Workshops that paint aircraft parts in small lots want a painter to teach a spray path once and a machine to repeat it. The work stands in different bays, so the machine must go to it. We need a mobile painting robot: a wheeled base with one jointed arm for a spray gun, and a stereo camera for a remote operator.

It works between racks, where it has no room to turn, and must shift along a part without changing heading. People share the aisles while it drives, but the bay is empty while it sprays. Paints are water-based, so there is mist but no explosive atmosphere. Anyone must be able to stop it by hand from either end. If power or air fails, the gun must shut.

It carries the painters' own gravity-feed gun, unaltered: 600 ml cup, handle 22 mm thick, G1/4 inlet, air at 2 to 2.5 bar by hose. The site's chargers give 48 V.

| Item | Target |
|---|---|
| Volume | 30 a year |
| Works cost | at most €40,000 |
| Base width / length, arm aside | at most 700 / 1,000 mm |
| Mass with battery | at most 150 kg |
| Payload, gun and paint included | 5 kg |
| Reach, arm's base axis to wrist | at least 700 mm |
| Taught path repeated, base at rest | within 1 mm |
| Tool face | ISO 9409-1-50-4-M6 |
| Camera height, looking level | at least 1,000 mm |
| Travel speed, straight ahead | at least 0.6 m/s |
| Floor | 10 mm sills, taken straight on; one wheel 10 mm high, all wheels loaded |
| Person in its path | stops before contact |
| Running time | 4 h at 330 W average |
| Sideways push at the top of the camera's support | 100 N, no tipping or damage |

**Design reasoning**

**Sideways between the racks**

The base has to move sideways without turning, and that settles the drive. Two driven wheels with castors are cheapest, but they must turn first. Four steered wheels would do it with eight motors. Four mecanum wheels need four motors and 48 simple rollers, and the cost limit decides for them.

Such wheels only steer true while all four press on the floor. The front axle is therefore welded in, and the rear one rocks on a lengthwise 16 mm pin. It has ±1.9° between rubber buffers: 504 × sin 1.9° = 17 mm across the track, against the 10 mm asked.

At the 150 kg limit each wheel carries 368 N. A wheel of 127 mm radius meets a 10 mm sill with a lever of √(127² − 117²) = 49 mm, so it needs 18 N·m, or 36 with the load shifted onto it. I take 400 W servo gearmotors rated at 57 N·m. At 53 rpm they give 0.7 m/s. They reach 165 mm inward from their seats and lie in pairs, back to back with 40 mm between them. With the wheels on their shafts the robot is 617 mm wide over the hub bolts.

The battery lies across the chassis between the axles. Four hours at 330 W is 1,320 Wh, and a 48 V, 30 Ah pack holds 1,440. In lead, at about 35 Wh/kg, that is 41 kg, which would take the estimated 125 kg over the limit. Lithium iron phosphate weighs 14 kg.

**The arm at full stretch**

Upper arm and forearm measure 425 + 392 = 817 mm. The last two wrist offsets, 100 mm each at right angles, put the tool face at most 958 mm from the shoulder axis. There 5 kg makes 5 × 9.81 × 0.958 = 47 N·m. I estimate the moving arm at 14 kg, which adds about 60. The shoulder needs 107 N·m and its drive is rated at 108, with 150 at peak. On paper that just holds, with nothing over for acceleration except the peak; 1 N·m to spare on an estimated mass proves nothing until the arm is weighed. The elbow needs about 45 of the same 108. Wrist 1 needs about 9 of 14, and the last two wrists less. On a level floor the base joint only accelerates.

A planetary reducer with 5 arcminutes of play would let the gun wander 1.4 mm at that reach, more than the whole tolerance. So every joint has a 100:1 strain wave reducer with crossed rollers, and a second encoder on its output side. For cost I draw one cartridge in two sizes, three of each, instead of six different joints.

Without power a pin drops into a steel star on the rotor. The star slips at 1.7 N·m, so a pin that drops at speed isn't sheared. Through the gearing that still holds about 170 N·m, against the 107 needed.

The upper arm tube is 86 mm across with a 4 mm wall. At 150 N·m it sees 150,000 / 20,200 = 7 MPa, so stiffness governs, not strength. Power and CAN run through steel tubes in the joint centres, 13 and 8.5 mm in bore, and no cable hangs outside the arm's joints.

The arm can tip the base. Because the rear axle rocks, the base stands on three points at first: two front wheels and the rear pin. The edge of that triangle runs 113 mm from the middle. Payload and outer arm pull over it with about 68 N·m, and the rest of the robot resists with 111 × 9.81 × 0.113 = 123. If it ever rolled further, a buffer would bring in the rear wheel.

**Gun, eyes and stops**

The gun's handle is clamped by its flanks in a milled saddle, so it isn't drilled. A 20 mm air cylinder presses the trigger: 314 mm² at 2 bar gives 63 N, less 15 for spring and seals. A normally closed valve feeds it from the gun's own inlet. If current or air fails, the springs shut the gun.

A camera on the arm would eat payload, collect paint and move with the gun. I put it on a mast 575 mm behind the arm, with pan, lift and tilt. I estimate head and neck at 0.7 kg. Even with all of it at the end of the 130 mm neck, gravity asks 0.7 × 9.81 × 0.13 = 0.9 N·m of the lift's rated 1.5.

Two safety scanners sit at opposite corners, under the body's overhang. From 0.7 m/s the robot needs 110 mm to react and 125 mm to brake, and I allow 100 mm of tolerance. That is 335 mm, so the fields reach 350. Scanners and both stop buttons act through a safety relay, without the computer.

**What thirty a year allows**

The chassis is steel, 3 to 8 mm thick, laser-cut, folded and welded. The motor seats are bored after welding, since welding would pull them out of line. On it lies an 8 mm aluminium plate that carries posts, electronics and body. Each wheel plate is 4 mm aluminium with twelve bent tabs that hold the rollers at 45°, which is cheaper than milling those seats. There are 1,440 rollers a year, enough for a mould: TPU is moulded over a turned core, whose four grooves key it.

The arm needs seven hollow castings, 210 a year from five patterns. Five dies would never pay back at that number, and milling from solid wastes most of the block. Sand-cast A356 it is, with cored rooms, walls of about 4 mm and machining only where other pieces meet them.

The body is widest at a crease halfway up, so one shell couldn't leave its tool. I split it there: a hood drawn upward and a skirt drawn downward, both vacuum-formed in 3 mm ABS. Small intricate covers are sintered in PA12, with no tool at all.

Motors, reducers, rolling bearings, drivers, battery, scanners and cameras are bought.

**Putting it together, and getting back in**

The chassis is welded and coated first. The rear axle then hangs on its pin, and gearmotors, drivers and battery go in. The top plate comes with its posts on, then skirt, electronics and wiring, then the hood. Joints are built on the bench and added from the base outward, with the two cable pairs threaded and tied at each joint. The battery is plugged in last, with the isolator off.

The battery slides out sideways behind a door, and the wheel drivers come out through its bay with the body left on. A deck hatch opens the electronics, and each joint has a lid. Fans blow in through filter mats, so most of the mist is kept from the boards.

**Against the brief**

- Cost: not costed; suppliers' prices must be added up against the €40,000 before release. Four drive motors, two joint sizes, sand castings and formed shells serve it.
- Width and length: met, 617 of 700 and 907 of 1,000 mm, the latter from nose to stop button.
- Mass: met by estimate, 125 of 150 kg; to be weighed.
- Payload: to be tested. With its centre at the tool face, the stretched shoulder needs 107 of its 108 N·m just to hold, and the arm's mass in that sum is an estimate. Further out, it passes its continuous rating, so with 5 kg the controller must be set to keep the wrist within 700 mm of the base axis, and the load's centre within 230 mm of every wrist axis, measured horizontally. The shoulder then needs at most 5 × 9.81 × (0.82 − 0.13 + 0.23) + 60 = 105 N·m, and wrist 1 needs 5 × 9.81 × 0.23 + 2 = 13 of its 14, the other two less. Both sums pass by under a tenth on estimated masses, so the arm must be weighed before a 5 kg tool is carried. The gun with a full cup and its carrier weighs about 2 kg, at most 1.09 m out, and leaves 27 N·m free.
- Reach: met, √(817² + 133²) = 828 mm against 700.
- Repeating a path: to be tested.
- Tool face: met, with four M6 on a 50 mm circle, a 31.5 mm recess and a 6 mm pin.
- Camera height: met, 1,185 mm against 1,000, with the neck at its lowest.
- Speed: met, 0.7 m/s against 0.6.
- Floor: one raised wheel is met by calculation, with 17 mm of rocking. Sills are to be tested: 36 of 57 N·m is enough torque, but the rollers' grip on an edge is unknown.
- Person in its path: not met yet. Only 15 mm of field is spare, and a small wedge close under the left of the tail is hidden. A third scanner at the left rear corner must cover it, on a relay with six inputs, the last for the folded arm's switch; then the stop is to be tested. Both need room first: a bracket mirrored from the right would stand on the converter's foot, and the relay has only 5 mm free on either side. The electronics on the top plate must be laid out anew.
- Running time: met with a new pack, 1,440 / 330 = 4.4 h. Once the pack has lost more than a twelfth of its capacity, 120 of 1,440 Wh, it falls short. The pack must be replaced before that.
- Charging: the 48 V pack takes 10 A through docking contacts in front or a socket in the rear wall. Whether the site's chargers end at the voltage that lithium iron phosphate needs is a question to the buyer, still open.
- Push of 100 N: met by calculation. With the arm folded it makes 100 × 1.06 = 106 N·m at the floor against 125 × 9.81 × 0.113 = 139. With arm and payload stretched out on that side the base leans 1.9° onto a buffer; arm and push then make 166 N·m against 274 at the wheels. A push from ahead or behind pulls about 1.9 kN on the screw of each mast post, an M8 with a proof load of 21 kN in class 8.8.
- Gun shuts on failure: met in principle; trigger force to be tested.
- Stopping by hand from both ends: met. A black button in front couldn't count as a marked emergency stop, so both are red on yellow. The front one has a 29 mm head on a plate 60 mm across, which leaves (60 − 29) / 2 = 15.5 mm of yellow to its left and right.

Some other weak spots remain. The scanner fields guard driving only, as the arm reaches well past them; the bay must stay empty while it sprays. Each bay's entrance needs a gate switch or light curtain that reports to the safety relay by radio. Without its all-clear the relay must block the arm, and the wheels too unless a switch shows the arm folded. Still to be worked out are where one switch can see the whole arm folded, and how the relay tells this bay's all-clear from the next one's. The joints have no hard stops, only software limits, so a control fault could wind up and tear their cables: each needs a trailing stop that allows its full travel. The neck has no brake and sinks slowly without power, but with only 0.9 / 0.13 = 7 N at its end, which a hand can stop. The brake's slip torque shifts by about an eighth for 0.3 mm in its stack. That leaves 170 × 7/8 = 149 N·m against 107, but friction varies too, so the slip of each cartridge must be measured. Solvent paints are ruled out.

**Open points**

The model that follows doesn't have these yet:

- Holding up release: third scanner, larger relay, bay switch, folded arm's switch, block of arm and wheels, trailing stops in the joints, the controller's limits for 5 kg.

design.py (build123d, millimetres) builds the pieces and their assembly, and ends with product, the parts list, where each made piece names the folder of its shop programs. Its other words: bodies: what moves as one, the first standing still; joins: how the copies of a body hold; joints: a tree, each at 0 in the pose drawn; stops: copies that meet at the end of a range; couples: gears, screws, belts and cables; followers: pushed along until they touch; rolls: how it runs on the floor; order: each copy with the way it comes from, and how far; show: about six seconds of the product at work; along: threaded on before the wire is fixed; yearly: how many are made in a year; spec: the ratings, loads, sizes and flows of such a product; drives: what moves each axis; tools: tool points with their payload; harnesses: wires and cables with their ends, holds and runs, cut to length; tolerances: datums, sizes and fits that matter, by piece. Part 1 of 6:

FILE: design.py
"""Daystar painting robot: mecanum chassis, six-axis arm with a spray gun, and a stereo camera on a mast.

The nose points to -x and the robot's right side to +y.
"""

import functools
import math
from collections import defaultdict, namedtuple
from contextlib import contextmanager
from types import SimpleNamespace as Sizes

from build123d import *


# ---------------------------------------------------------------- pose
POSE = Sizes(base=-4, lean=15, rise=17, pitch=0, roll=-5, neck=23)

# ---------------------------------------------------------------- fits and standard sizes
SLIP = 0.02  # a side, off the shaft: pilots and bonded seats
EASY = 0.05  # a side: large spigots and driving flats
TIGHT = 0.005  # a side: bearing journals
BOND = 0.01  # a side: seats of the outer rings, for retaining compound
PILOT = 0.01  # a side: the spigots that centre a motor on its reducer
LEAD = -0.5  # lead-in chamfer; in an outline a negative corner is a chamfer, a positive one a radius
PITCH = {2: 0.4, 2.5: 0.45, 3: 0.5, 4: 0.7, 5: 0.8, 6: 1, 8: 1.25, 10: 1.5, 12: 1.75}
TAP_DRILL = {2: 1.6, 2.5: 2.05, 3: 2.5, 4: 3.3, 5: 4.2, 6: 5, 8: 6.8, 10: 8.5}
CLEAR = {2: 2.4, 2.5: 2.9, 3: 3.4, 4: 4.5, 5: 5.5, 6: 6.6, 8: 9, 10: 11}
CAP_HEAD = {2: 3.8, 2.5: 4.5, 3: 5.5, 4: 7, 5: 8.5, 6: 10, 8: 13}
BUTTON_HEAD = {2.5: 4.7, 3: 5.7, 4: 7.6, 5: 9.5, 6: 10.5}
SUNK_HEAD, SUNK_BELOW = 2.24, 0.25  # ISO 10642 head in diameters, and how far it lies under the face
WELD_NUTS = {3: (14, 4), 4: (18, 5), 5: (18, 6), 6: (19, 7.5)}  # round base, height
BEARINGS = {"6805": (25, 28.8, 37, 7), "6803": (17, 19.9, 26, 5)}  # bore, inner ring, outside, width
BOARD_T, TIE_MOUNT = 1.6, 4.5

# ---------------------------------------------------------------- wheels and drives
WHEELBASE, TRACK = 510, 504
WHEEL = Sizes(r=127, rollers=12, slant=45, gap=80, sheet=4, tab=10, relief=4.5, span=82)
ROLLER = Sizes(r=18, end_r=14.5, length=78, core_r=12, core_length=79, bore=12, axle=10, journal=9.98, axle_bore=6.5, flange=1)
TYRE_KEYS = Sizes(z=(-27, -9, 9, 27), width=6, depth=1)  # grooves in the core, which the tyre fills
HUB = Sizes(r=50, pilot=36, bolts=43, cup_r=33, cup=35, bore=30, key=8, keyway=18.3, cap_r=25, cap=6, cap_spigot=2)  # DIN 6885 keyway
GEARMOTOR = Sizes(r=40, gear=45, motor=60, length=165, flange=(104, 82, 8), bolts=(42, 30), nose_r=31, nose=55, collar=58, tip=108)
AXLE = Sizes(width=110, bottom=80, top=170, sheet=4, end=185, plate=8, plate_height=98, pin=16, bush=20, closure=0.05, side_gap=2, side_play=0.6, rock=1.9)
AXLE_TAB = Sizes(half=15, length=6, play=0.15)  # the walls of the channel locate the drive plates for welding
BUFFER = Sizes(d=20, height=10, y=142)

# ---------------------------------------------------------------- chassis
TUB = Sizes(end=355, side=196, floor=62, top=300, sheet=3, floor_end=322, chin=105, lip=22, bulkhead=185)
BUMPER = Sizes(front=400, face=165, bottom=100, top=200, sheet=2, wing=50, screw_x=338, screw_z=(120, 180))
DOOR = Sizes(half=112, face=275, bottom=110, top=250, sheet=2, ear=18, screw_x=80)
TRAY = Sizes(half=105.5, end=238, bottom=117, rail=16, wall=58, screws=(70, 208))
BATTERY = (196, 440, 106)
BATTERY_SOCKETS = Sizes(half=41, depth=18, z=(5, 49), load=17, bus=-9, charge=-28)  # on its left end, open upward
FUSE = Sizes(studs=15, width=12, strip=0.8, body=(8, 4))  # bolt-down strip to ISO 8820-5, SF30
FUSE_HOLDER = Sizes(x=74, z=152, half=(25, 11), high=8, stud=9, screws=17, ear=4, cover=20, wall=1.5, catch=(2, 4), barb=0.5)  # on the end wall of the tray
CHARGE_DIODE = Sizes(at=(-150, -125), size=(54, 80, 36), screws=30)  # on the floor of the tub
CHARGE_SOCKET = Sizes(y=-120, z=250, d=22, depth=18)  # in the rear wall
# Tie mounts inside the tub's left wall: x and z
TUB_MOUNTS = {"battery plus": (140, 262), "battery minus": (140, 241), "plus door": (-140, 215), "minus door": (-140, 236), "battery bus": (-140, 257),
              "socket 1": (265, 272), "socket 2": (140, 283), "socket 3": (0, 280), "socket 4": (-150, 280), "dock plus": (-275, 262), "dock minus": (-275, 241)}
EDGE_STRIP = Sizes(wall=2, legs=8)
STATIC_STRAP = Sizes(x=60, width=25, thick=3)
CONTACT = Sizes(width=80, height=26, thick=4, spacing=46, screws=28, pad=(92, 84, 6), stud=12)
DEPTH_CAMERA = Sizes(width=104, height=28, depth=25, z=252, screws=22.5)
FRONT_SCANNER = Sizes(x=-378, size=36, height=33, ears=24)
TOP_PLATE = 8
FLOOR = TUB.top + TOP_PLATE  # where the upper body and its electronics stand
TOP_SCREWS = [(x, y) for x in (-321, -107, 107, 321) for y in (-180, 180)]
SKIRT_SCREWS = [(x, y) for x in (-225, 0, 225) for y in (-178, 178)]
CABLE_HOLES, CABLE_HOLE = (-128, 135), 50

# ---------------------------------------------------------------- frame
ARM_X, ARM_Z, MAST_X = -220, 543, 355
POST = 40
ARM_PLATE = Sizes(length=180, width=330, thick=15, top=483, posts=(65, 140), pilot=100, mounts=(-25, 60))
MAST_PLATE = Sizes(front=282, half=70, wings=104, thick=12, top=585, post_x=302, post_y=48, pilot=60, panel_screws=50)
PILLAR = Sizes(d=16, x=(-105, 170), y=122)

# ---------------------------------------------------------------- body
BODY = Sizes(nose=-388, tail=455, wall=3, gap=0.5, hood_rim=437, skirt_rim=431, foam=8)
DECK = Sizes(z=531, slope=6.5, top=588)  # height at the arm's axis, rise toward the tail, height at the mast
# Sections of the hood: x, then y at the rim, (y, z) under and over the ledge and at the shoulder, and y at the deck's edge.
HOOD = [
    (-394, 266, (262, 448), (250, 464), (223, 489), 186),
    (-362, 268, (265, 450), (255, 468), (227, 499), 184),
    (100, 273, (270, 462), (261, 484), (217, 541), 172),
    (135, 274, (271, 466), (260, 479), (230, 552), 176),
    (280, 278, (275, 470), (263, 484), (232, 566), 170),
    (365, 278, (275, 472), (263, 486), (232, 568), 160),
    (470, 153, (150, 472), (139, 486), (119, 568), 78),
]
HOOD_CORNERS = (0, 12, 12, 45, 70)
HOOD_DROOP = 8  # the nose falls below the deck's line
HOOD_SCREW = (402, 94)
HOOD_LEAN = (0.2, 0.2, 0.25, 0.25, 0, -0.45, -0.45)  # shift of each section along x for each mm inward, for an even wall
HOOD_LINING = BODY.wall + 0.07  # where what sits under the deck begins
HOOD_MOUNTS = {"buttons": (-125, -92), "left lamp": (60, -125), "right lamp": (60, 125)}  # tie mounts
SKIRT = [(-388, 245), (-368, 267), (360, 276), (455, 168)]  # half of the rim, in plan
SKIRT_RUN = (14, 66, 70, 112, 105)  # how far each face draws in on its way down, from nose to tail
SKIRT_OPENING = [(-315, 165, 12), (255, 165, 12), (327, 85, 12)]
SKIRT_SLITS = Sizes(x=(-283, -115, 140, 285), width=8, inward=(27, 9))  # in plan, from the rim
SKIRT_MOUNTS = {"scanner left": (-338, -120, 90), "scanner right": (-338, 125, 90), "scanner flank": (-150, 177, 0), "scanner end": (40, 177, 0)}  # tie mounts: x, y and heading
FLANK = Sizes(y=240, z=520, tilt=55)  # the plane of the scoops' slots and of the lamp modules
SCOOP = [(91, -189, 12), (133, -201, 16), (141, -241, 35), (124, -260, 5.5), (112, -260, 5.5), (103, -234, 40)]  # windows of the left flank, in plan
LAMP = [(305, -257.5, 5.5), (359, -257.5, 5.5), (359, -227, 5.5), (305, -227, 5.5)]
LAMP_SEAT = -8
HATCH = Sizes(thick=3, outline=[(-222, 100, 3), (-150, 136, 60), (195, 160, 12), (228, 68, 380)], opening=(-90, 185, 100))
BUTTONS = Sizes(x=(-271, -318, -346), y=-95, d=16, bezel=21, depth=17)
DECK_STOP = Sizes(head=29, high=13, depth=28, label=(32, 60, 1))  # the foremost of them; its yellow plate fits between the next button and the hood's bend
NOSE = Sizes(thick=32, facets=15, pocket=8, chin=[(265, 430, 10), (210, 362, 20), (168, 362, 30), (128, 380, 40)], screws=(45, 457))
LIGHT = Sizes(y=168, z=430, width=14, back=11, tips=[(-62, 0), (28, 40), (28, -40)], screws=[(-28, 17), (32, 0)], socket=(0, -25),
              board=[(-76, -14, 6), (18, -52, 6), (41, -52, 6), (41, 52, 6), (18, 52, 6), (-76, 14, 6)])
PANEL = Sizes(thick=3, stop=(0, 545), isolator=(-28, 474), reset=(8, 474), release=(35, 474), switch_hole=22.3, isolator_body=44, fans=(95, 482), fan=60)
STOP_LABEL = Sizes(r=30, thick=1)
WELL = Sizes(half=57, bottom=444, top=504, depth=32)  # isolator, reset and brake release lie sunk in it; the stop button stands proud above
FILTER = Sizes(half=32, high=7, mat=(28, 5))
SCANNER = Sizes(r=30, body=54, height=86, hole=33.5, foot=(240, 125), wall=150, sheet=4, leads=14)
REAR_SCANNER = Sizes(x=338, y=233, top=418)  # in the right rear corner
NICHE = Sizes(wall=3, flange=8, heading=60, ends=6)  # its blunt ends lie past the scanner's axis, toward the corner
CORNER_SCANNER = Sizes(x=349, y=227, top=372)  # in the left front corner, measured as from the other end; it looks out under the skirt
POD = Sizes(bottom=334, wall=2.2, flange=7, top=388, slant=53, heading=60)

# Bought units: the centre of each copy, size, and the direction of their feet
UNITS = {
    "Arm controller": ([(-232, 0)], (112, 190, 70), "y"),
    "Computer": ([(5, 92)], (150, 100, 60), "x"),
    "Contactor": ([(122, -62), (122, -122)], (44, 46, 58), "x"),
    "Safety relay": ([(127, 88)], (60, 90, 75), "y"),
    "Converter": ([(225, -74)], (70, 110, 38), "y"),
    "Router": ([(225, 45)], (70, 64, 42), "y"),
}
WHEEL_DRIVER = Sizes(x=145, size=(54, 150, 105), screws=(17, 60))
UNIT_FOOT = Sizes(reach=12, thick=3, collar=5.5, access=10)
POWER_BOARD = Sizes(at=(5, -100), size=(150, 96), holes=(70, 43))
CHASSIS_BOARD = Sizes(at=(0, -5), size=(150, 76), holes=(70, 33))
BOARD_STAND = 10
# Tie mounts on the top plate: x, y and the cable's heading
FLOOR_MOUNTS = {"arm power": (-125, -85, 135), "arm link": (-120, 78, 0), "stop": (295, 0, 0), "isolator": (290, -100, 0),
                "fans": (180, -14, 0), "nose": (-150, 106, 0), "stop signal": (0, 154, 0)}

# ---------------------------------------------------------------- arm
ARM = Sizes(foot=99, upper=425, fore=392, fore_y=8, wrist_y=133, flange=54, upper_r=43, fore_r=37.5)
SEAM, RIM_SLANT, BLEND = 0.5, 13, 3
# A socket takes a spigot, held by radial screws under a rubber band.
LARGE_SOCKET = Sizes(name="Large", r=57, seat=56.5, bore=52.5, room=49.5, depth=14, band=11, screws=8, m=4, screw=10)
TUBE_SOCKET = Sizes(name="Tube", r=49, seat=48.5, bore=44.5, room=42, depth=14, band=11, screws=8, m=4, screw=10)
SMALL_SOCKET = Sizes(name="Small", r=37, seat=36.5, bore=33.5, room=31, depth=11, band=9, screws=6, m=3, screw=8)
BAND, BAND_GRIP = 1.5, 0.7  # how high a band stands on its seat, and how far it is under size, a side
KEYING = 5  # one screw of each ring stands this many degrees off, so it fits one way
LARGE = Sizes(
    name="Large", socket=LARGE_SOCKET, r=58, axis=63.5, reach=74.5, rim=48.5, top=70, corner=9, crown=5, room=53.5, ring=46.5, ring_z=(48, 57), window=(14, 27),
    gear=55, cup=31, spline=42.5, race=44.5, roller=3, gear_z=(10, 28, 31), neck=46, neck_z=4, inner_bolts=38.5, outer_bolts=51, m=4, bolts=(16, 12), bolt_length=35,
    case=45, seat_z=37, case_z=72, stator=38, gap=23, stator_z=(42, 68), bearing="6805", shield_z=78, spigot=3, lead=(30, 10),
    shaft=12, shaft_bore=8, flat=11, cam_z=14, tube=(6.5, 7.5), journal=14.975, bush=(8.5, 10), inner_seal=(10, 13, 4),
    star=(17, 24, 3), star_z=80, spring=(4, 0.7), pin=(21, 4), solenoid=(16, 34), ears=(30, 10),
    code_hub=14.5, code=(10, 17), pole=1.5, pillars=41.5, pillar_m=3, pillar_lengths=(20, 20), board=46, board_flat=38,
    bus=(28, 6.5), plugs={"J3": (37, 270), "J4": (39, 120)})
SMALL = Sizes(
    name="Small", socket=SMALL_SOCKET, r=38, axis=46, reach=54, rim=33, top=55, corner=7, crown=2, room=34, ring=29, ring_z=(34, 41), window=(8, 17),
    gear=35, cup=18, spline=25, race=27, roller=2, gear_z=(7, 19, 21.5), neck=28, neck_z=3.5, inner_bolts=22, outer_bolts=32, m=3, bolts=(8, 8), bolt_length=25,
    case=28, seat_z=25.5, case_z=51, stator=23, gap=14, stator_z=(30, 48), bearing="6803", shield_z=56, spigot=2, lead=(18.5, 6.5),
    shaft=8, shaft_bore=5.5, flat=7.25, cam_z=10, tube=(4.25, 5), journal=9.98, bush=(6, 8), inner_seal=(7, 10, 3),
    star=(10.5, 14.5, 2), star_z=57.5, spring=(6, 0.4), pin=(13, 3), solenoid=(11, 23), ears=(17, 9.5),
    code_hub=10, code=(8, 14.5), pole=1.28, pillars=25.5, pillar_m=2.5, pillar_lengths=(18, 15), board=30, board_flat=24,
    bus=(18, 5.5), plugs={"J3": (24, 270), "J4": (24, 120)})
PILLAR_ANGLES, BRAKE_ANGLE, LEAD_ANGLE = (60, 180, 300), 120, 240  # from the branch
PIN_GUIDE = 8.4  # depth of a brake pin in its coil
CLUTCH = Sizes(washer=1, play=0.1, spring=3.6, free=6, preload=0.1)  # the brake star slips between two washers
SNAP_RING = Sizes(thick=1.2, wide=1.75, groove=1.3, depth={24: 0.4, 16: 0.3})  # SW rings without lugs, by shaft diameter
ENCODER = Sizes(hub=4, wall=3, screw=2.5, screw_length=3, screw_z=(2, 1.1), angle=150)  # magnet rings on set-screw hubs; screw_z: from the ends of shaft and tube
CODE = Sizes(pairs=32, tracks=3.6, disc=1, gap=1.4, play=0.4)  # their nonius discs, for iC-MU sensors; gap: to the board, set with a gauge within the play
DIAPHRAGM = Sizes(thick=0.6, gap=0.3)  # of the flexspline
BRIDGE = Sizes(bar=3, foot=1.5, post=7, sleeve=1.6)
WRIST_OUTLET = (-38, 9)  # on a large joint board
SEAL_LIP, SEAL_GRIP = 0.25, 0.15  # a side: lip on its neck, rim in its bore
WRIST_EXTRA = 25  # the first wrist housing is this much longer than the other two
LID_WALL = 2.5
LID_GAP, LID_FOAM = 1, 1.5  # the gasket as squeezed and as cut
ELBOW = Sizes(reach=68, waist=52, dome=48, wall=4.5)
FOOT = Sizes(r=74.5, rim=14, top_r=59, bolts=66, bolt_hole=8.5, seat=16, notch=17, dowel=8)  # four M8 on a 132 circle
RISER = Sizes(r=76, bore=42)
FLANGE = Sizes(r=31.5, recess=15.75, recess_depth=6, bolts=25, pin=6, body=44, floor=38, socket_z=22, spot_face=(13, 0.8))  # ISO 9409-1-50-4-M6
TOOL_MODULE = Sizes(r=26, high=6, mounts=13, leads=-17)
TOOL_PLUG = Sizes(r=5, seat=3.5, axis=16.5, length=22)  # angled, so that it passes the first wrist housing

# ---------------------------------------------------------------- tool, from the middle of the flange's face
TOOL = Sizes(plate=12, upright=8, spacer=12)
CLAMP = Sizes(x=-31, half=8, z=(-64.5, -13), gap=4, cap=17, play=0.3, screws=(-60.2, -17.2), bolts=(-46, -30))  # round the gun's handle
CYLINDER = Sizes(x=-18, top=-100, length=30, half=(20, 13), bore=20, rod=10, stroke=10, piston=8, cover=8, screws=14, valve=15)  # works the trigger
GUN = Sizes(x=-100, half=11, barrel=15, back=-62, front=-128, cup=(-131, -95), cup_angle=23, pivot=(-78, -100), trigger_z=-93)
AIR_ELBOW = Sizes(axis=27, r=8, nipple=36, bore=2.8)  # coupler and hose lie along the tool's axis, clear of the first wrist housing

# ---------------------------------------------------------------- mast and head
MAST = Sizes(r=52, wall=4, bore=48.5, spigot=20, foot_r=68, foot=40, bolts=60, seat=10, length=390, collar=45, collar_r=61, room=42, web=(7, 13))
PAN = Sizes(r=36, height=33, bore=12, screws=32, output=(16, 23))
TURRET = Sizes(pivot=(-10, 34), height=53, top=(-58, 15, 34), shelf=14)
NECK = Sizes(length=130, r=15, inside=41, thick=8, chamfer=2, hub=12.5, bar=70, bar_d=10, mount=(54, 5))
BAR_TIE = Sizes(y=-8, half=3.5, hole=3.2)  # the tie of the camera's cable goes through two holes in the neck bar
HEAD = Sizes(angle=44, back=-48, front=-100, z=50, width=126, height=52, corner=18, wall=2.5, bezel=4, lenses=63, arm_half=24)
HEAD_SERVO = Sizes(back=11.25, front=35.25, half=17, high=14.25, horn=10.25, horn_t=2, bolts=8, screws=(12, 28))


# ================================================================ features
X, Y, Z = Vector(1, 0, 0), Vector(0, 1, 0), Vector(0, 0, 1)
CUT, KEEP = Mode.SUBTRACT, Mode.INTERSECT


def sin(degrees):
    return math.sin(math.radians(degrees))


def cos(degrees):
    return math.cos(math.radians(degrees))


def tan(degrees):
    return math.tan(math.radians(degrees))


def polar(r, angle, z=0):
    return Vector(r * cos(angle), r * sin(angle), z)


def circle_of(r, count, z=0, start=None):
    """Points on a bolt circle; the first lies half a pitch off +x unless start is given."""
    return [polar(r, (180 / count if start is None else start) + 360 * k / count, z) for k in range(count)]


def four(x, y):
    return [(x, y), (-x, y), (-x, -y), (x, -y)]


def level(z):
    return Plane.XY.offset(z)


def side_plane(y):
    """Sketch x is x and sketch y is z; it extrudes toward -y."""
    return Plane.XZ.offset(-y)


def both_sides(half, across=1):
    """Half an outline and its mirror image; across names the coordinate that changes sign."""
    return list(half) + [tuple(-v if i == across else v for i, v in enumerate(p)) for p in reversed(half)]


def outline(points):
    """A sketch through (x, y) or (x, y, corner): a positive corner is a radius, a negative one a chamfer."""
    spots, corners = [Vector(p[0], p[1]) for p in points], []
    for k, here in enumerate(spots):
        size = points[k][2] if len(points[k]) > 2 else 0
        back, on = (spots[k - 1] - here).normalized(), (spots[(k + 1) % len(spots)] - here).normalized()
        half = back.get_angle(on) / 2
        leg = size / tan(half) if size > 0 else -size
        crest = here + (back + on).normalized() * (size / sin(half) - size) if size > 0 else None
        corners.append((here + back * leg, crest, here + on * leg))
    with BuildSketch() as sketch:
        with BuildLine():
            for (start, crest, end), following in zip(corners, corners[1:] + corners[:1]):
                if crest is not None:
                    ThreePointArc(start, crest, end)
                elif (end - start).length > 1e-6:
                    Line(start, end)
                if (following[0] - end).length > 1e-6:
                    Line(end, following[0])
        make_face()
    return sketch.sketch


def oblong(x0, x1, y0, y1, corner=0):
    return [(x0, y0, corner), (x1, y0, corner), (x1, y1, corner), (x0, y1, corner)]


def inset(points, distance):
    """The outline moved inward by one distance, or by one for each edge (the edge that ends at each point)."""
    spots = [Vector(p[0], p[1]) for p in points]
    by = list(distance) if isinstance(distance, (list, tuple)) else [distance] * len(spots)
    turn = math.copysign(1, sum(spots[k - 1].cross(p).Z for k, p in enumerate(spots)))
    moved = []
    for k, here in enumerate(spots):
        a, b = (here - spots[k - 1]).normalized(), (spots[(k + 1) % len(spots)] - here).normalized()
        bend = a.cross(b).Z * turn
        spot = here + (b * by[k] - a * by[(k + 1) % len(spots)]) / bend
        corner = points[k][2] if len(points[k]) > 2 else 0
        moved.append((spot.X, spot.Y, corner - math.copysign(1, bend) * by[k] if corner > 0 else corner))
    return moved


def pad(points, plane, depth, mode=Mode.ADD):
    """Extrudes an outline or a sketch from a plane."""
    sketch = outline(points) if isinstance(points, (list, tuple)) else points
    return extrude(plane * sketch, abs(depth), dir=plane.z_dir * math.copysign(1, depth), mode=mode)


def spin(profile, plane=Plane.XY, mode=Mode.ADD):
    """Revolves a profile of (r, z) about a plane's normal."""
    return revolve(plane.location * (Plane.XZ * outline(profile)), Axis(plane.origin, plane.z_dir), mode=mode)


def boss(at, along, r, length, mode=Mode.ADD):
    with Locations(Plane(at, z_dir=along).location):
        Cylinder(r, length, align=(Align.CENTER, Align.CENTER, Align.MIN), mode=mode)


def block(x0, x1, y0, y1, z0, z1, corner=0, mode=Mode.ADD):
    pad(oblong(x0, x1, y0, y1, corner), level(z0), z1 - z0, mode)


def hexagon(across_flats):
    return [(p.X, p.Y) for p in circle_of(across_flats / 2 / cos(30), 6, start=0)]


def double_d(r, flat):
    with BuildSketch() as sketch:
        Circle(r)
        Rectangle(4 * r, 2 * flat, mode=KEEP)
    return sketch.sketch


# A hole starts at a point on a face and runs along a direction. thread: (size, length); seat: a counterbore's (diameter, depth); fine: the pitch, if not coarse.
Drilling = namedtuple("Drilling", "at along d depth blind thread sink seat reamed fine", defaults=(False, None, 0, None, False, None))


def drilled(at, along, d, depth, **more):
    return Drilling(Vector(at), Vector(along), d, depth, **more)


def clearance(at, along, m, depth, sunk=False, seat=0):
    return drilled(at, along, CLEAR[m], depth, sink=sunk * (SUNK_HEAD * m + 2 * SUNK_BELOW), seat=(CAP_HEAD[m] + 1, seat) if seat else None)


def tapped(at, along, m, length, blind=False):
    return drilled(at, along, TAP_DRILL[m], length + blind * math.ceil(6 * PITCH[m]) / 2, blind=blind, thread=(m, length))


def drill(holes):
    """Cuts holes with their threads, countersinks, counterbores and drill points."""
    tools, over = [], 0.4
    for hole in holes:
        r, end = hole.d / 2, hole.depth + over * (not hole.blind)
        if hole.thread and hole.blind:
            wall = [(hole.thread[0] / 2, -over), (hole.thread[0] / 2, hole.thread[1]), (r, hole.thread[1]), (r, end)]
        elif hole.thread:
            wall = [(hole.thread[0] / 2, -over), (hole.thread[0] / 2, end)]
        elif hole.sink:
            wall = [(hole.sink / 2 + over, -over), (r, hole.sink / 2 - r), (r, end)]
        elif hole.seat:
            wall = [(hole.seat[0] / 2, -over), (hole.seat[0] / 2, hole.seat[1]), (r, hole.seat[1]), (r, end)]
        else:
            wall = [(r, -over), (r, end)]
        tools.append(Plane(hole.at, z_dir=hole.along).location * hole_tool(((0, -over), *wall, (0, end + hole.blind * r / tan(59)))))
    add(tools, mode=CUT)


@functools.cache
def hole_tool(profile):
    with BuildPart() as tool:
        spin(profile)
    return tool.part


# A flange starts at the middle of an edge of its parent, heads outward at an angle in the parent's plane and folds up (+) or down (-).
# Its outline has x along the bend and y from the bend's end outward.
Flange = namedtuple("Flange", "at heading width angle points flanges", defaults=((),))
Sheet = namedtuple("Sheet", "plane thick points flanges", defaults=((),))


def tongue(width, length, corner=0):
    return [(-width / 2, 0), (width / 2, 0), (width / 2, length, corner), (-width / 2, length, corner)]


def bend_start(parent, flange):
    return parent * Pos(*flange.at) * Rot(0, 0, flange.heading - 90)


def bend_end(parent, flange, thick):
    centre = 2 * thick if flange.angle > 0 else -thick
    return bend_start(parent, flange) * Pos(0, 0, centre) * Rot(flange.angle, 0, 0) * Pos(0, 0, -centre)


def fold(sheet):
    """A base face and its flanges; every inside radius is one thickness."""
    def faces(frame, points, flanges):
        yield pad(points, Plane(frame), sheet.thick, Mode.PRIVATE)
        for flange in flanges:
            start, up = Plane(bend_start(frame, flange)), flange.angle > 0
            edge = start.location * (Plane.XZ * outline(oblong(-flange.width / 2, flange.width / 2, 0, sheet.thick)))
            axis = Axis(start.origin + start.z_dir * (2 if up else -1) * sheet.thick, start.x_dir * (1 if up else -1))
            yield revolve(edge, axis, abs(flange.angle), mode=Mode.PRIVATE)
            yield from faces(bend_end(frame, flange, sheet.thick), flange.points, flange.flanges)

    first, *rest = faces(sheet.plane.location, sheet.points, sheet.flanges)
    add(first)
    if rest:
        add(rest)


# ================================================================ standard parts
def make_screw(standard, m, length):
    tip, r = min(0.12 * m, 0.6), m / 2
    if standard == "ISO4762":
        top, head = m, [(r, 0), (CAP_HEAD[m] / 2, 0), (CAP_HEAD[m] / 2, m, -m / 10)]
    elif standard == "ISO7380":
        top, rim = 0.55 * m, BUTTON_HEAD[m] / 2
        head = [(r, 0), (rim, 0), (rim, 0.15 * top), (0.8 * rim, 0.7 * top, r), (0.42 * rim, top)]
    elif standard == "ISO10642":
        top, head = 0, [(r, r - SUNK_HEAD * r), (SUNK_HEAD * r, 0)]
    elif standard == "TAPPING":
        top, tip, head = 0.83 * m, 0.4 * m, [(r, 0), (0.95 * m, 0), (0.95 * m, 0.83 * m, 0.35 * m)]
    else:
        top, head = 0, [(r, 0)]
    with BuildPart() as screw:
        spin([(0, -length), (r, -length, -tip), *head, (0, top)])
        if standard == "ISO4017":
            pad(hexagon(1.6 * m), Plane.XY, 0.64 * m)
        else:
            pad(hexagon((0.8 if standard == "ISO4762" else 0.6) * m), level(top), -0.45 * m, CUT)
    return screw.part


def make_shoulder_screw(d, length, m, thread, head_d, head):
    with BuildPart() as screw:
        spin([(0, -length - thread), (m / 2, -length - thread, LEAD), (m / 2, -length), (d / 2, -length, LEAD), (d / 2, 0), (head_d / 2, 0), (head_d / 2, head, LEAD), (0, head)])
        pad(hexagon(d / 2), level(head), -0.6 * head, CUT)
    return screw.part


def make_set_screw(m, length):
    """ISO 4026."""
    with BuildPart() as screw:
        spin([(0, -length), (m / 2, -length, LEAD), (m / 2, 0), (0, 0)])
        pad(hexagon(m / 2), Plane.XY, -m / 2, CUT)
    return screw.part


def make_locknut(m, across_flats, height, overall):
    with BuildPart() as nut:
        pad(hexagon(across_flats), Plane.XY, height)
        spin([(0, height), (0.47 * across_flats, height), (0.4 * across_flats, overall), (0, overall)])
        boss((0, 0, 0), Z, m / 2, overall, CUT)
    return nut.part


def make_weld_nut(m):
    base, height = WELD_NUTS[m]
    with BuildPart() as nut:
        spin([(m / 2, 0), (base / 2, 0), (base / 2, 1.2), (m / 2 + 1, 1.2, 0.5), (m / 2 + 1, height), (m / 2, height)])
    return nut.part


def make_dowel(d, length):
    with BuildPart() as dowel:
        spin([(0, 0), (d / 2, 0, -d / 10), (d / 2, length, -d / 10), (0, length)])
    return dowel.part


def make_hex_pillar(m, length, stud):
    with BuildPart() as pillar:
        pad(hexagon(2 * m - 0.5), Plane.XY, length)
        spin([(0, -stud), (m / 2, -stud, -0.3), (m / 2, 0), (0, 0)])
        boss((0, 0, length), -Z, m / 2, 7, CUT)
    return pillar.part


def make_bearing_ring(number, outer):
    bore, between, outside, width = BEARINGS[number]
    with BuildPart() as ring:
        spin(oblong(between / 2 + 0.1, outside / 2, 0, width, -0.3) if outer else [(bore / 2, 0, -0.3), (between / 2, 0), (between / 2, width), (bore / 2, width, -0.3)])
    return ring.part


def make_key():
    """DIN 6885 A, 8 x 7 x 40, along z."""
    with BuildPart() as key:
        with BuildSketch(Plane.YZ):
            SlotOverall(40, HUB.key, rotation=90)
        extrude(amount=7)
    return key.part


def make_buffer():
    with BuildPart() as buffer:
        spin([(0, 0), (BUFFER.d / 2, 0), (0.42 * BUFFER.d, -BUFFER.height), (0, -BUFFER.height)])
    return buffer.part


def make_tie_mount():
    """Self-adhesive; the cable runs along x."""
    with BuildPart() as mount:
        block(-9.5, 9.5, -9.5, 9.5, 0, 1.5, 2)
        block(-4.5, 4.5, -2.5, 2.5, 1.5, TIE_MOUNT)
        block(-2.2, 2.2, -2.5, 2.5, 1.5, TIE_MOUNT - 1.2, mode=CUT)
    return mount.part


def make_grommet(hole, wall):
    r = hole / 2
    with BuildPart() as grommet:
        spin([(r - 2.5, -1.5, 1), (r + 1, -1.5), (r + 1, 0), (r, 0), (r, wall), (r + 3, wall), (r + 3, wall + 2, 1), (r - 2.5, wall + 2, 1.5)])
    return grommet.part


# ================================================================ wheels
ROLLER_CIRCLE = WHEEL.r - ROLLER.r
HUB_HALF = WHEEL.gap / 2 + WHEEL.sheet
TAB_SETBACK = WHEEL.sheet * tan(WHEEL.slant / 2)
TAB_ROOT = WHEEL.span * sin(WHEEL.slant) - WHEEL.gap / 2 - TAB_SETBACK
TAB_HOLE = WHEEL.gap / 2 / sin(WHEEL.slant) - WHEEL.span / 2 - TAB_SETBACK
ROLLER_ANGLES = [360 * k / WHEEL.rollers for k in range(WHEEL.rollers)]


def roller_frame(hand, angle):
    return Rot(0, 0, angle) * Pos(ROLLER_CIRCLE, 0, 0) * Rot(-hand * WHEEL.slant, 0, 0)


def wheel_plate_sheet(hand):
    inner, outer, root = ROLLER_CIRCLE - WHEEL.tab, ROLLER_CIRCLE + WHEEL.tab, TAB_ROOT - WHEEL.sheet
    tooth = [(outer, root, 2), (outer, TAB_ROOT, 0), (inner, TAB_ROOT, 0), (inner, root, 1.5), (inner - WHEEL.relief, root, 1.5)]
    turned = lambda u, v, angle: (u * cos(angle) - v * sin(angle), hand * (u * sin(angle) + v * cos(angle)))
    points = [(*turned(u, v, angle), corner) for angle in ROLLER_ANGLES for u, v, corner in tooth]
    tab = tongue(2 * WHEEL.tab, TAB_HOLE + WHEEL.tab, WHEEL.tab - 1)
    tabs = [Flange(turned(ROLLER_CIRCLE, TAB_ROOT, angle), hand * (angle + 90), 2 * WHEEL.tab, -WHEEL.slant, tab) for angle in ROLLER_ANGLES]
    return Sheet(level(WHEEL.gap / 2), WHEEL.sheet, points, tabs)


WHEEL_BOLTS = [clearance(p, -Z, 6, WHEEL.sheet) for p in circle_of(HUB.bolts, 6, HUB_HALF)]


def roller_holes(hand):
    seats = [Plane(roller_frame(hand, angle)).offset(WHEEL.span / 2 + WHEEL.sheet) for angle in ROLLER_ANGLES]
    return [drilled(seat.origin, -seat.z_dir, 6.2, WHEEL.sheet) for seat in seats]


def make_wheel_plate(hand):
    with BuildPart() as plate:
        fold(wheel_plate_sheet(hand))
        boss((0, 0, 0), Z, HUB.pilot + 0.15, HUB_HALF, CUT)
        drill(WHEEL_BOLTS + roller_holes(hand))
    return plate.part


HUB_PROFILE = [(HUB.cup_r, -HUB_HALF, LEAD), (HUB.pilot, -HUB_HALF, LEAD), (HUB.pilot, -WHEEL.gap / 2), (HUB.r, -WHEEL.gap / 2, LEAD),
               (HUB.r, WHEEL.gap / 2, LEAD), (HUB.pilot, WHEEL.gap / 2), (HUB.pilot, HUB_HALF, LEAD), (HUB.bore / 2, HUB_HALF, LEAD),
               (HUB.bore / 2, HUB.cup - HUB_HALF, -1), (HUB.cup_r, HUB.cup - HUB_HALF)]
HUB_HOLES = [tapped(p, Z * -side, 6, 15, blind=True) for side in (1, -1) for p in circle_of(HUB.bolts, 6, side * WHEEL.gap / 2)]


def make_wheel_hub():
    with BuildPart() as hub:
        spin(HUB_PROFILE)
        block(0, HUB.keyway, -HUB.key / 2, HUB.key / 2, -HUB_HALF, HUB_HALF, mode=CUT)
        drill(HUB_HOLES)
    return hub.part


HUB_CAP_SPIGOT = HUB.bore / 2 - 2 * EASY
HUB_CAP_PROFILE = [(CLEAR[10] / 2, -HUB.cap_spigot), (HUB_CAP_SPIGOT, -HUB.cap_spigot, LEAD), (HUB_CAP_SPIGOT, 0), (HUB.cap_r, 0), (HUB.cap_r, HUB.cap, -2), (CLEAR[10] / 2, HUB.cap)]


def make_hub_cap():
    """Steel, for the 27 kN of its M10 bolt at 48 N m."""
    with BuildPart() as cap:
        spin(HUB_CAP_PROFILE)
    return cap.part


ROLLER_CORE_PROFILE = oblong(ROLLER.bore / 2, ROLLER.core_r, -ROLLER.core_length / 2, ROLLER.core_length / 2, -0.3)
TYRE_KEY_PROFILES = [oblong(ROLLER.core_r - TYRE_KEYS.depth, ROLLER.core_r, z - TYRE_KEYS.width / 2, z + TYRE_KEYS.width / 2) for z in TYRE_KEYS.z]


def make_roller_core():
    with BuildPart() as core:
        spin(ROLLER_CORE_PROFILE)
        for groove in TYRE_KEY_PROFILES:
            spin(groove, mode=CUT)
    return core.part


def make_roller_tyre():
    end = ROLLER.length / 2
    with BuildPart() as tyre:
        with BuildSketch(Plane.XZ):
            with BuildLine():
                ThreePointArc((ROLLER.end_r, -end), (ROLLER.r, 0), (ROLLER.end_r, end))
                Polyline((ROLLER.end_r, end), (ROLLER.core_r, end), (ROLLER.core_r, -end), (ROLLER.end_r, -end))
            make_face()
        revolve(axis=Axis.Z)
        for rib in TYRE_KEY_PROFILES:
            spin(rib)
    return tyre.part


def make_roller_axle():
    """A sleeve, clamped between the tabs by the screw that runs through it, and ground to f7 for the roller's ISO 3547 bushes."""
    with BuildPart() as sleeve:
        spin(oblong(ROLLER.axle_bore / 2, ROLLER.journal / 2, -WHEEL.span / 2, WHEEL.span / 2))
    return sleeve.part


def make_roller_bearing():
    bore, outside = ROLLER.axle / 2 + 0.03, ROLLER.bore / 2 + 0.015
    with BuildPart() as bearing:
        spin([(bore, -9), (outside, -9, -0.3), (outside, 0), (9, 0), (9, ROLLER.flange), (bore, ROLLER.flange)])
    return bearing.part


# ================================================================ wheel drives and axles
GEARMOTOR_BOLTS = [clearance((x, y, GEARMOTOR.flange[2]), -Z, 6, GEARMOTOR.flange[2]) for x, y in four(*GEARMOTOR.bolts)]
DRIVE_SHAFT_HOLES = [tapped((0, 0, GEARMOTOR.tip), -Z, 10, 22, blind=True)]
KEY_SEAT = Pos(HUB.bore / 2 - 4, 0, (GEARMOTOR.collar + GEARMOTOR.tip) / 2)


def make_gearmotor():
    """z points out along the axle from the mounting face, y up."""
    g, half = GEARMOTOR, GEARMOTOR.motor / 2
    with BuildPart() as motor:
        spin([(0, -g.gear), (g.r - SLIP, -g.gear, -1), (g.r - SLIP, 1), (g.nose_r, 1), (g.nose_r, g.nose, -1), (19.1, g.nose), (19.1, 15), (0, 15)])
        block(-g.flange[0] / 2, g.flange[0] / 2, -g.flange[1] / 2, g.flange[1] / 2, 0, g.flange[2], 8)
        block(-half, half, -half, half, -g.length, -g.gear, -7)
        block(-12, 12, half, half + 6, 10 - g.length, 70 - g.length)  # socket housing
        drill(GEARMOTOR_BOLTS)
    return motor.part


def make_drive_shaft():
    g, r = GEARMOTOR, HUB.bore / 2 - 0.01
    with BuildPart() as shaft:
        spin([(0, 15.1), (19, 15.1), (19, g.collar), (r, g.collar), (r, g.tip, -1), (0, g.tip)])
        add(KEY_SEAT * make_key(), mode=CUT)
        drill(DRIVE_SHAFT_HOLES)
    return shaft.part


AXLE_HALF = AXLE.end - AXLE.plate
AXLE_FLAT = AXLE.width / 2 - 2 * AXLE.sheet
AXLE_WALL, AXLE_MIDDLE = AXLE.top - AXLE.bottom - 2 * AXLE.sheet, WHEEL.r - AXLE.bottom - 2 * AXLE.sheet
AXLE_SIDE = both_sides([(AXLE_HALF, 0), (AXLE_HALF, AXLE_MIDDLE - AXLE_TAB.half), (AXLE_HALF + AXLE_TAB.length, AXLE_MIDDLE - AXLE_TAB.half, -1),
                        (AXLE_HALF + AXLE_TAB.length, AXLE_MIDDLE + AXLE_TAB.half, -1), (AXLE_HALF, AXLE_MIDDLE + AXLE_TAB.half), (AXLE_HALF, AXLE_WALL)], across=0)
AXLE_SHEET = Sheet(level(AXLE.bottom - WHEEL.r), AXLE.sheet, oblong(-AXLE_FLAT, AXLE_FLAT, -AXLE_HALF, AXLE_HALF),
                   [Flange((side * AXLE_FLAT, 0), 90 - 90 * side, 2 * AXLE_HALF, 90, AXLE_SIDE) for side in (1, -1)])
AXLE_HOLES = [drilled((side * AXLE.width / 2, 0, 0), X * -side, AXLE.bush, AXLE.sheet, reamed=True) for side in (1, -1)]


def make_axle_channel():
    with BuildPart() as channel:
        fold(AXLE_SHEET)
        drill(AXLE_HOLES)
    return channel.part


AXLE_NOTCH = (AXLE.width / 2 - AXLE.sheet - 2 * AXLE_TAB.play, AXLE_TAB.half + AXLE_TAB.play)
DRIVE_PLATE_EDGE = both_sides([(AXLE.width / 2, AXLE.plate_height / 2, 6), (AXLE.width / 2, AXLE_NOTCH[1]), AXLE_NOTCH])
DRIVE_PLATE_SHEET = Sheet(level(-AXLE.plate), AXLE.plate, both_sides(DRIVE_PLATE_EDGE[::-1], across=0))
DRIVE_PLATE_HOLES = [tapped((x, y, 0), -Z, 6, AXLE.plate) for x, y in four(*GEARMOTOR.bolts)]


def make_drive_plate():
    """Its face, pilot and threads are cut once it is welded to the channel."""
    with BuildPart() as plate:
        fold(DRIVE_PLATE_SHEET)
        Hole(GEARMOTOR.r)
        chamfer(plate.faces().sort_by(Axis.Z)[-1].inner_wires()[0].edges(), -LEAD)
        drill(DRIVE_PLATE_HOLES)
    return plate.part


AXLE_BUSH_BORE = (AXLE.pin + AXLE.closure) / 2  # pressed in, it closes to a running fit on the ISO 7379 pin (f9)
AXLE_BUSH_PROFILE = [(AXLE_BUSH_BORE, -8), (AXLE.bush / 2 + SLIP, -8, LEAD), (AXLE.bush / 2 + SLIP, 0), (14, 0), (14, AXLE.side_gap - AXLE.side_play),
                     (AXLE_BUSH_BORE, AXLE.side_gap - AXLE.side_play, LEAD)]


def make_axle_bush():
    with BuildPart() as bush:
        spin(AXLE_BUSH_PROFILE)
    return bush.part


# ================================================================ chassis
TUB_INSIDE, TUB_FLAT, TUB_FLOOR = TUB.side - TUB.sheet, TUB.side - 2 * TUB.sheet, TUB.floor + TUB.sheet
TUB_WALL = TUB.top - TUB.floor - 4 * TUB.sheet
TUB_SIDE = both_sides([(TUB.floor_end, 0), (TUB.end, TUB.chin - TUB.floor - 2 * TUB.sheet), (TUB.end, TUB_WALL)], across=0)
TUB_LIP = Flange((0, TUB_WALL), 90, 2 * TUB.end, 90, tongue(2 * TUB.end, TUB.lip))
TUB_SHEET = Sheet(level(TUB.floor), TUB.sheet, oblong(-TUB.floor_end, TUB.floor_end, -TUB_FLAT, TUB_FLAT),
                  [Flange((0, side * TUB_FLAT), 90 * side, 2 * TUB.floor_end, 90, TUB_SIDE, [TUB_LIP]) for side in (1, -1)])
DOOR_SCREW_Z = (DOOR.bottom - 13, DOOR.top + 13)
BAY_TOP = DOOR.top - 5


def unit_screws(size, feet):
    """The screws in the feet of a bought unit: four in wide feet, two in narrow ones."""
    along, across = (size[0], size[1]) if feet == "x" else (size[1], size[0])
    spots = four(along / 2 + 7, across / 2 - 10) if across > 80 else [(along / 2 + 7, 0), (-along / 2 - 7, 0)]
    return [clearance((*(spot if feet == "x" else spot[::-1]), UNIT_FOOT.thick), -Z, 4, UNIT_FOOT.thick) for spot in spots]


REAR_WALL_Z = (225, 275)
REAR_WALL_SCREWS = [clearance((BUMPER.screw_x, side * TUB.side, z), Y * -side, 5, TUB.sheet) for side in (1, -1) for z in REAR_WALL_Z]
REAR_WALL_NUTS = [clearance((-BUMPER.screw_x, side * TUB_INSIDE, z), Y * -side, 5, TUB.sheet) for side in (1, -1) for z in REAR_WALL_Z]
TUB_NUTS = {  # holes with a weld nut behind them, by thread
    6: [clearance((x, y, TUB.top), -Z, 6, TUB.sheet) for x, y in TOP_SCREWS],
    5: [clearance((end * x, side * TUB.side, z), Y * -side, 5, TUB.sheet) for x, heights in ((BUMPER.screw_x, BUMPER.screw_z), (DOOR.screw_x, DOOR_SCREW_Z))
        for z in heights for end, side in four(1, 1)],
    4: [clearance((STATIC_STRAP.x, 0, TUB.floor), Z, 4, TUB.sheet)],
}
WHEEL_DRIVER_HOLES = [tapped((x, y, 0), Z, 4, 9, blind=True) for x, y in four(*WHEEL_DRIVER.screws)]


def wheel_driver_screws(end):
    """They go in from below, so a driver comes out through the battery's bay with the body left on."""
    return [clearance(hole.at + (end * WHEEL_DRIVER.x, 0, TUB.floor), Z, 4, TUB.sheet) for hole in WHEEL_DRIVER_HOLES]


CHARGE_DIODE_HOLES = [tapped((0, side * CHARGE_DIODE.screws, 0), Z, 4, 9, blind=True) for side in (1, -1)]
CHARGE_DIODE_SCREWS = [clearance(hole.at + (*CHARGE_DIODE.at, TUB.floor), Z, 4, TUB.sheet) for hole in CHARGE_DIODE_HOLES]


def make_tub():
    wide, high = GEARMOTOR.flange[0] / 2 + 2, GEARMOTOR.flange[1] / 2 + 8
    with BuildPart() as tub:
        fold(TUB_SHEET)
        for x in (-WHEELBASE / 2, WHEELBASE / 2):  # windows for the gearmotors
            pad(oblong(x - wide, x + wide, WHEEL.r - high, WHEEL.r + high, 8), side_plane(TUB.side), 2 * TUB.side, CUT)
        pad(oblong(-TRAY.half - 0.5, TRAY.half + 0.5, TRAY.bottom, BAY_TOP, 3), side_plane(TUB.side), 2 * TUB.side, CUT)
        drill(sum(TUB_NUTS.values(), REAR_WALL_SCREWS + wheel_driver_screws(1) + wheel_driver_screws(-1) + CHARGE_DIODE_SCREWS))
    return tub.part


def make_edge_strip():
    """On the edge that the battery's leads pass."""
    half, wall, legs = TUB.sheet / 2, EDGE_STRIP.wall, EDGE_STRIP.legs
    with BuildPart() as strip:
        pad(both_sides([(half, 0), (half, legs), (half + wall, legs), (half + wall, -wall, wall)], across=0), Plane.YZ.offset(-TRAY_FLAT), 2 * TRAY_FLAT)
    return strip.part


STRAP_SCREW = [clearance((0, 0, TUB.floor - STATIC_STRAP.thick), Z, 4, STATIC_STRAP.thick)]


def make_static_strap():
    """It trails on the floor, as the tyres insulate."""
    top, t = TUB.floor, STATIC_STRAP.thick
    with BuildPart() as strap:
        pad([(-10, top), (20, top, 12), (45, t, 12), (70, t), (70, 0), (43, 0, 15), (18, top - t, 9), (-10, top - t)], side_plane(STATIC_STRAP.width / 2), STATIC_STRAP.width)
        drill(STRAP_SCREW)
    return strap.part


def end_wall_sheet(front):
    """The front wall is welded in; the rear one has two screwed flanges, as the rocking axle goes in past it."""
    t, low, tongue_half = TUB.sheet, TUB.chin + 3, TUB_FLAT - TUB.lip - 1
    half = TUB_INSIDE if front else TUB_INSIDE - 2 * t
    flanges = [Flange((0, low), -90, 2 * half, 40, tongue(2 * half, 51, -5))]
    if not front:
        flanges += [Flange((side * half, sum(REAR_WALL_Z) / 2), 90 - 90 * side, 76, 90, tongue(76, 20, 4)) for side in (1, -1)]
    points = both_sides([(half, low), (half, TUB.top - t, -4), (tongue_half, TUB.top - t), (tongue_half, TUB.top)], across=0)
    return Sheet(Plane((-TUB.end, 0, 0), x_dir=Y, z_dir=X), t, points, flanges)


DEPTH_CAMERA_SCREWS = [clearance((TUB.sheet - TUB.end, side * DEPTH_CAMERA.screws, DEPTH_CAMERA.z), -X, 3, TUB.sheet) for side in (1, -1)]
BUMPER_CABLE, BUMPER_CABLE_HOLE = Vector(-TUB.end, 60, 176), 28


def make_end_wall(front):
    with BuildPart() as wall:
        fold(end_wall_sheet(front))
        if front:
            drill([*DEPTH_CAMERA_SCREWS, drilled((-TUB.end, 0, DEPTH_CAMERA.z), X, 20, TUB.sheet), drilled(BUMPER_CABLE, X, BUMPER_CABLE_HOLE, TUB.sheet)])
        else:
            drill([*REAR_WALL_NUTS, drilled((-TUB.end, -CHARGE_SOCKET.y, CHARGE_SOCKET.z), X, PANEL.switch_hole, TUB.sheet)])
    return wall.part


BULKHEAD_SHEET = Sheet(Plane.YZ, TUB.sheet, both_sides([(TUB_INSIDE, TUB_FLOOR - WHEEL.r, -8), (TUB_INSIDE, TUB.bulkhead - WHEEL.r)], across=0))
BULKHEAD_HOLES = [drilled((0, 0, 0), X, AXLE.pin + 0.2, TUB.sheet)]


def make_bulkhead():
    with BuildPart() as bulkhead:
        fold(BULKHEAD_SHEET)
        with BuildSketch(Plane.YZ):
            with Locations((-105, 0), (105, 0)):
                SlotOverall(110, 56)
        extrude(amount=TUB.sheet, mode=CUT)
        drill(BULKHEAD_HOLES)
    return bulkhead.part


TRAY_FLAT = TRAY.half - 2 * TUB.sheet
TRAY_SHEET = Sheet(Plane.XY, TUB.sheet, oblong(-TRAY_FLAT, TRAY_FLAT, -TRAY.end, TRAY.end),
                   [Flange((side * TRAY_FLAT, 0), 90 - 90 * side, 2 * TRAY.end, 90, tongue(2 * TRAY.end, TRAY.rail, 4)) for side in (1, -1)]
                   + [Flange((0, -TRAY.end), -90, 2 * TRAY_FLAT - 2, 90, tongue(2 * TRAY_FLAT - 2, TRAY.wall, 6))])
TRAY_SCREWS = [clearance((x, y, 0), Z, 6, TUB.sheet) for x, y in four(*TRAY.screws)]
BATTERY_HOLES = [tapped((x, y, 0), Z, 6, 15, blind=True) for x, y in four(*TRAY.screws)]
BATTERY_END = -BATTERY[1] / 2
FUSE_FRAMES = [Plane((end * FUSE_HOLDER.x, -TRAY.end - 2 * TUB.sheet, FUSE_HOLDER.z - TRAY.bottom), x_dir=X, z_dir=-Y) for end in (1, -1)]  # load, charge
TRAY_NUTS = [clearance(frame.from_local_coords((0, side * FUSE_HOLDER.screws, 0)), Y, 4, TUB.sheet) for frame in FUSE_FRAMES for side in (1, -1)]


def make_battery_tray():
    with BuildPart() as tray:
        fold(TRAY_SHEET)
        with BuildSketch():
            with GridLocations(0, 120, 1, 3):
                RectangleRounded(130, 85, 15)
        extrude(amount=TUB.sheet, mode=CUT)
        drill(TRAY_SCREWS + TRAY_NUTS)
    return tray.part


def make_battery():
    """No pole is bare: load, charge and bus have shrouded sockets."""
    s = BATTERY_SOCKETS
    with BuildPart() as battery:
        block(-BATTERY[0] / 2, BATTERY[0] / 2, BATTERY_END, -BATTERY_END, 0, BATTERY[2], 6)
        pad(oblong(-45, 45, 58, 80, 8), side_plane(-BATTERY_END), 20, CUT)  # grip
        block(-s.half, s.half, BATTERY_END - s.depth, BATTERY_END, *s.z)
        drill(BATTERY_HOLES)
    return battery.part


FUSE_STUDS = [Vector(side * FUSE.studs, 0, FUSE_HOLDER.high) for side in (1, -1)]

FUSE_HOLDER_SCREWS = [clearance((0, side * FUSE_HOLDER.screws, FUSE_HOLDER.ear), -Z, 4, FUSE_HOLDER.ear) for side in (1, -1)]


def make_fuse_holder():
    """Its two studs are moulded into the insulating base, so that only the fuse joins them."""
    h, (long, wide) = FUSE_HOLDER, FUSE_HOLDER.half
    with BuildPart() as holder:
        block(-long, long, -wide, wide, 0, h.high)
        block(-6, 6, -h.screws - 6, h.screws + 6, 0, h.ear, 5)
        block(-FUSE.body[0] - 1, FUSE.body[0] + 1, -FUSE.width / 2 - 1, FUSE.width / 2 + 1, h.high - FUSE.body[1] - 0.5, h.high, mode=CUT)
        for side, stud in zip((1, -1), FUSE_STUDS):
            block(side * (long - h.barb - 0.1), side * long, -wide, wide, *h.catch, mode=CUT)
            spin([(0, 0), (2.5, 0), (2.5, h.stud, LEAD), (0, h.stud)], Plane(stud))
        drill(FUSE_HOLDER_SCREWS)
    return holder.part


def make_fuse():
    (long, high), wide = FUSE.body, FUSE.width / 2
    with BuildPart() as fuse:
        block(-FUSE.studs - wide, FUSE.studs + wide, -wide, wide, 0, FUSE.strip, 2)
        block(-long, long, -wide, wide, -high, high)
        drill([clearance((stud.X, 0, 0), Z, 5, FUSE.strip) for stud in FUSE_STUDS])
    return fuse.part


def make_fuse_cover():
    h, (long, wide), (low, high) = FUSE_HOLDER, [half + 0.1 for half in FUSE_HOLDER.half], FUSE_HOLDER.catch
    with BuildPart() as cover:
        block(-long - h.wall, long + h.wall, -wide - h.wall, wide + h.wall, low, h.cover, 1)
        block(-long, long, -wide, wide, low, h.cover - h.wall, mode=CUT)
        block(-long, long, -wide - h.wall, wide + h.wall, low, h.ear, mode=CUT)
        for side, stud in zip((1, -1), FUSE_STUDS):
            pad([(side * long, low), (side * long, high), (side * (h.half[0] - h.barb), high)], side_plane(5), 10)
            block(stud.X - 6.5, stud.X + 6.5, wide, wide + h.wall, low, h.cover - h.wall, mode=CUT)  # way of the lead
    return cover.part


def make_charge_diode():
    with BuildPart() as diode:
        add(ribbed_box(CHARGE_DIODE.size, "y", 7, 0))
        drill(CHARGE_DIODE_HOLES)
    return diode.part


def make_charge_socket():
    r = CHARGE_SOCKET.d / 2
    with BuildPart() as socket:
        spin([(0, -CHARGE_SOCKET.depth), (r, -CHARGE_SOCKET.depth, LEAD), (r, 0), (r + 4, 0), (r + 4, 3), (r + 2, 3), (r + 2, 4), (r + 3.5, 4), (r + 3.5, 15, 2), (0, 15)])
    return socket.part


def door_sheet():
    t, depth = DOOR.sheet, DOOR.face - TUB.side
    wide, high = DOOR.half - 2 * t, (DOOR.top - DOOR.bottom) / 2 - 2 * t
    ear = Flange((0, depth - 4 * t), 90, 2 * wide, -90, tongue(2 * wide, DOOR.ear, 5))
    flanges = [Flange((0, side * high), 90 * side, 2 * wide, 90, tongue(2 * wide, depth - 4 * t), [ear]) for side in (1, -1)]
    cheek = both_sides([(high, 0), (high, 0.5), (high + 2 * t, 0.5 + 2 * t), (high + 2 * t, depth - 2 * t - 0.5)], across=0)
    flanges += [Flange((side * wide, 0), 90 - 90 * side, 2 * high, 90, cheek) for side in (1, -1)]
    return Sheet(Plane((0, -DOOR.face, (DOOR.top + DOOR.bottom) / 2), x_dir=X, z_dir=Y), t, oblong(-wide, wide, -high, high), flanges)


DOOR_SCREWS = [clearance((x, -TUB.side - DOOR.sheet, z), Y, 5, DOOR.sheet) for x in (-DOOR.screw_x, DOOR.screw_x) for z in DOOR_SCREW_Z]


def make_battery_door():
    with BuildPart() as door:
        fold(door_sheet())
        drill(DOOR_SCREWS)
    return door.part


BUMPER_Z = (BUMPER.top + BUMPER.bottom) / 2


def bumper_sheet():
    t, height, wing = BUMPER.sheet, BUMPER.top - BUMPER.bottom, BUMPER.wing
    high = height / 2 - 2 * t
    slant = (TUB.side - BUMPER.face - t) / cos(wing)
    depth = BUMPER.front - TUB.end - 2 * t - 0.5
    ear = Flange((0, slant), 90, 2 * high, 90 - wing, tongue(2 * high, 32, 5))
    shelf = both_sides([(BUMPER.face - 1, 0), (TUB.side - 3, (TUB.side - BUMPER.face - 2) * tan(wing)), (TUB.side - 3, depth)], across=0)
    flanges = [Flange((side * BUMPER.face, 0), 90 - 90 * side, 2 * high, wing, tongue(2 * high, slant), [ear]) for side in (1, -1)]
    flanges += [Flange((0, side * high), 90 * side, 2 * BUMPER.face - 2, 90, shelf) for side in (1, -1)]
    return Sheet(Plane((-BUMPER.front, 0, BUMPER_Z), x_dir=Y, z_dir=X), t, oblong(-BUMPER.face, BUMPER.face, -high, high), flanges)


BUMPER_SCREWS = [clearance((-BUMPER.screw_x, side * (TUB.side + BUMPER.sheet), z), Y * -side, 5, BUMPER.sheet) for side in (1, -1) for z in BUMPER.screw_z]
PAD_SCREWS = [clearance((BUMPER.sheet - BUMPER.front, side * CONTACT.screws, BUMPER_Z), -X, 3, BUMPER.sheet) for side in (1, -1)]
FRONT_SCANNER_NUTS = [clearance((FRONT_SCANNER.x, side * FRONT_SCANNER.ears, BUMPER.top), -Z, 3, BUMPER.sheet) for side in (1, -1)]


def make_bumper(front):
    sheet = bumper_sheet()
    with BuildPart() as bumper:
        fold(sheet)
        drill(BUMPER_SCREWS)
        if front:
            with BuildSketch(sheet.plane):  # windows behind the docking contacts
                with GridLocations(0, CONTACT.spacing, 1, 2):
                    SlotOverall(CONTACT.width - 4, 20)
            extrude(amount=BUMPER.sheet, mode=CUT)
            drill([*PAD_SCREWS, *FRONT_SCANNER_NUTS, drilled((FRONT_SCANNER.x, 0, BUMPER.top), -Z, 16, BUMPER.sheet)])
    return bumper.part


PAD_SHEET = Sheet(Plane.XY, CONTACT.pad[2], oblong(-CONTACT.pad[0] / 2, CONTACT.pad[0] / 2, -CONTACT.pad[1] / 2, CONTACT.pad[1] / 2, 5))
PAD_HOLES = [tapped((side * CONTACT.screws, 0, 0), Z, 3, CONTACT.pad[2]) for side in (1, -1)]
CONTACT_SCREWS = [clearance((x, y, 0), Z, 3, CONTACT.pad[2]) for x, y in four(CONTACT.screws, CONTACT.spacing / 2)]
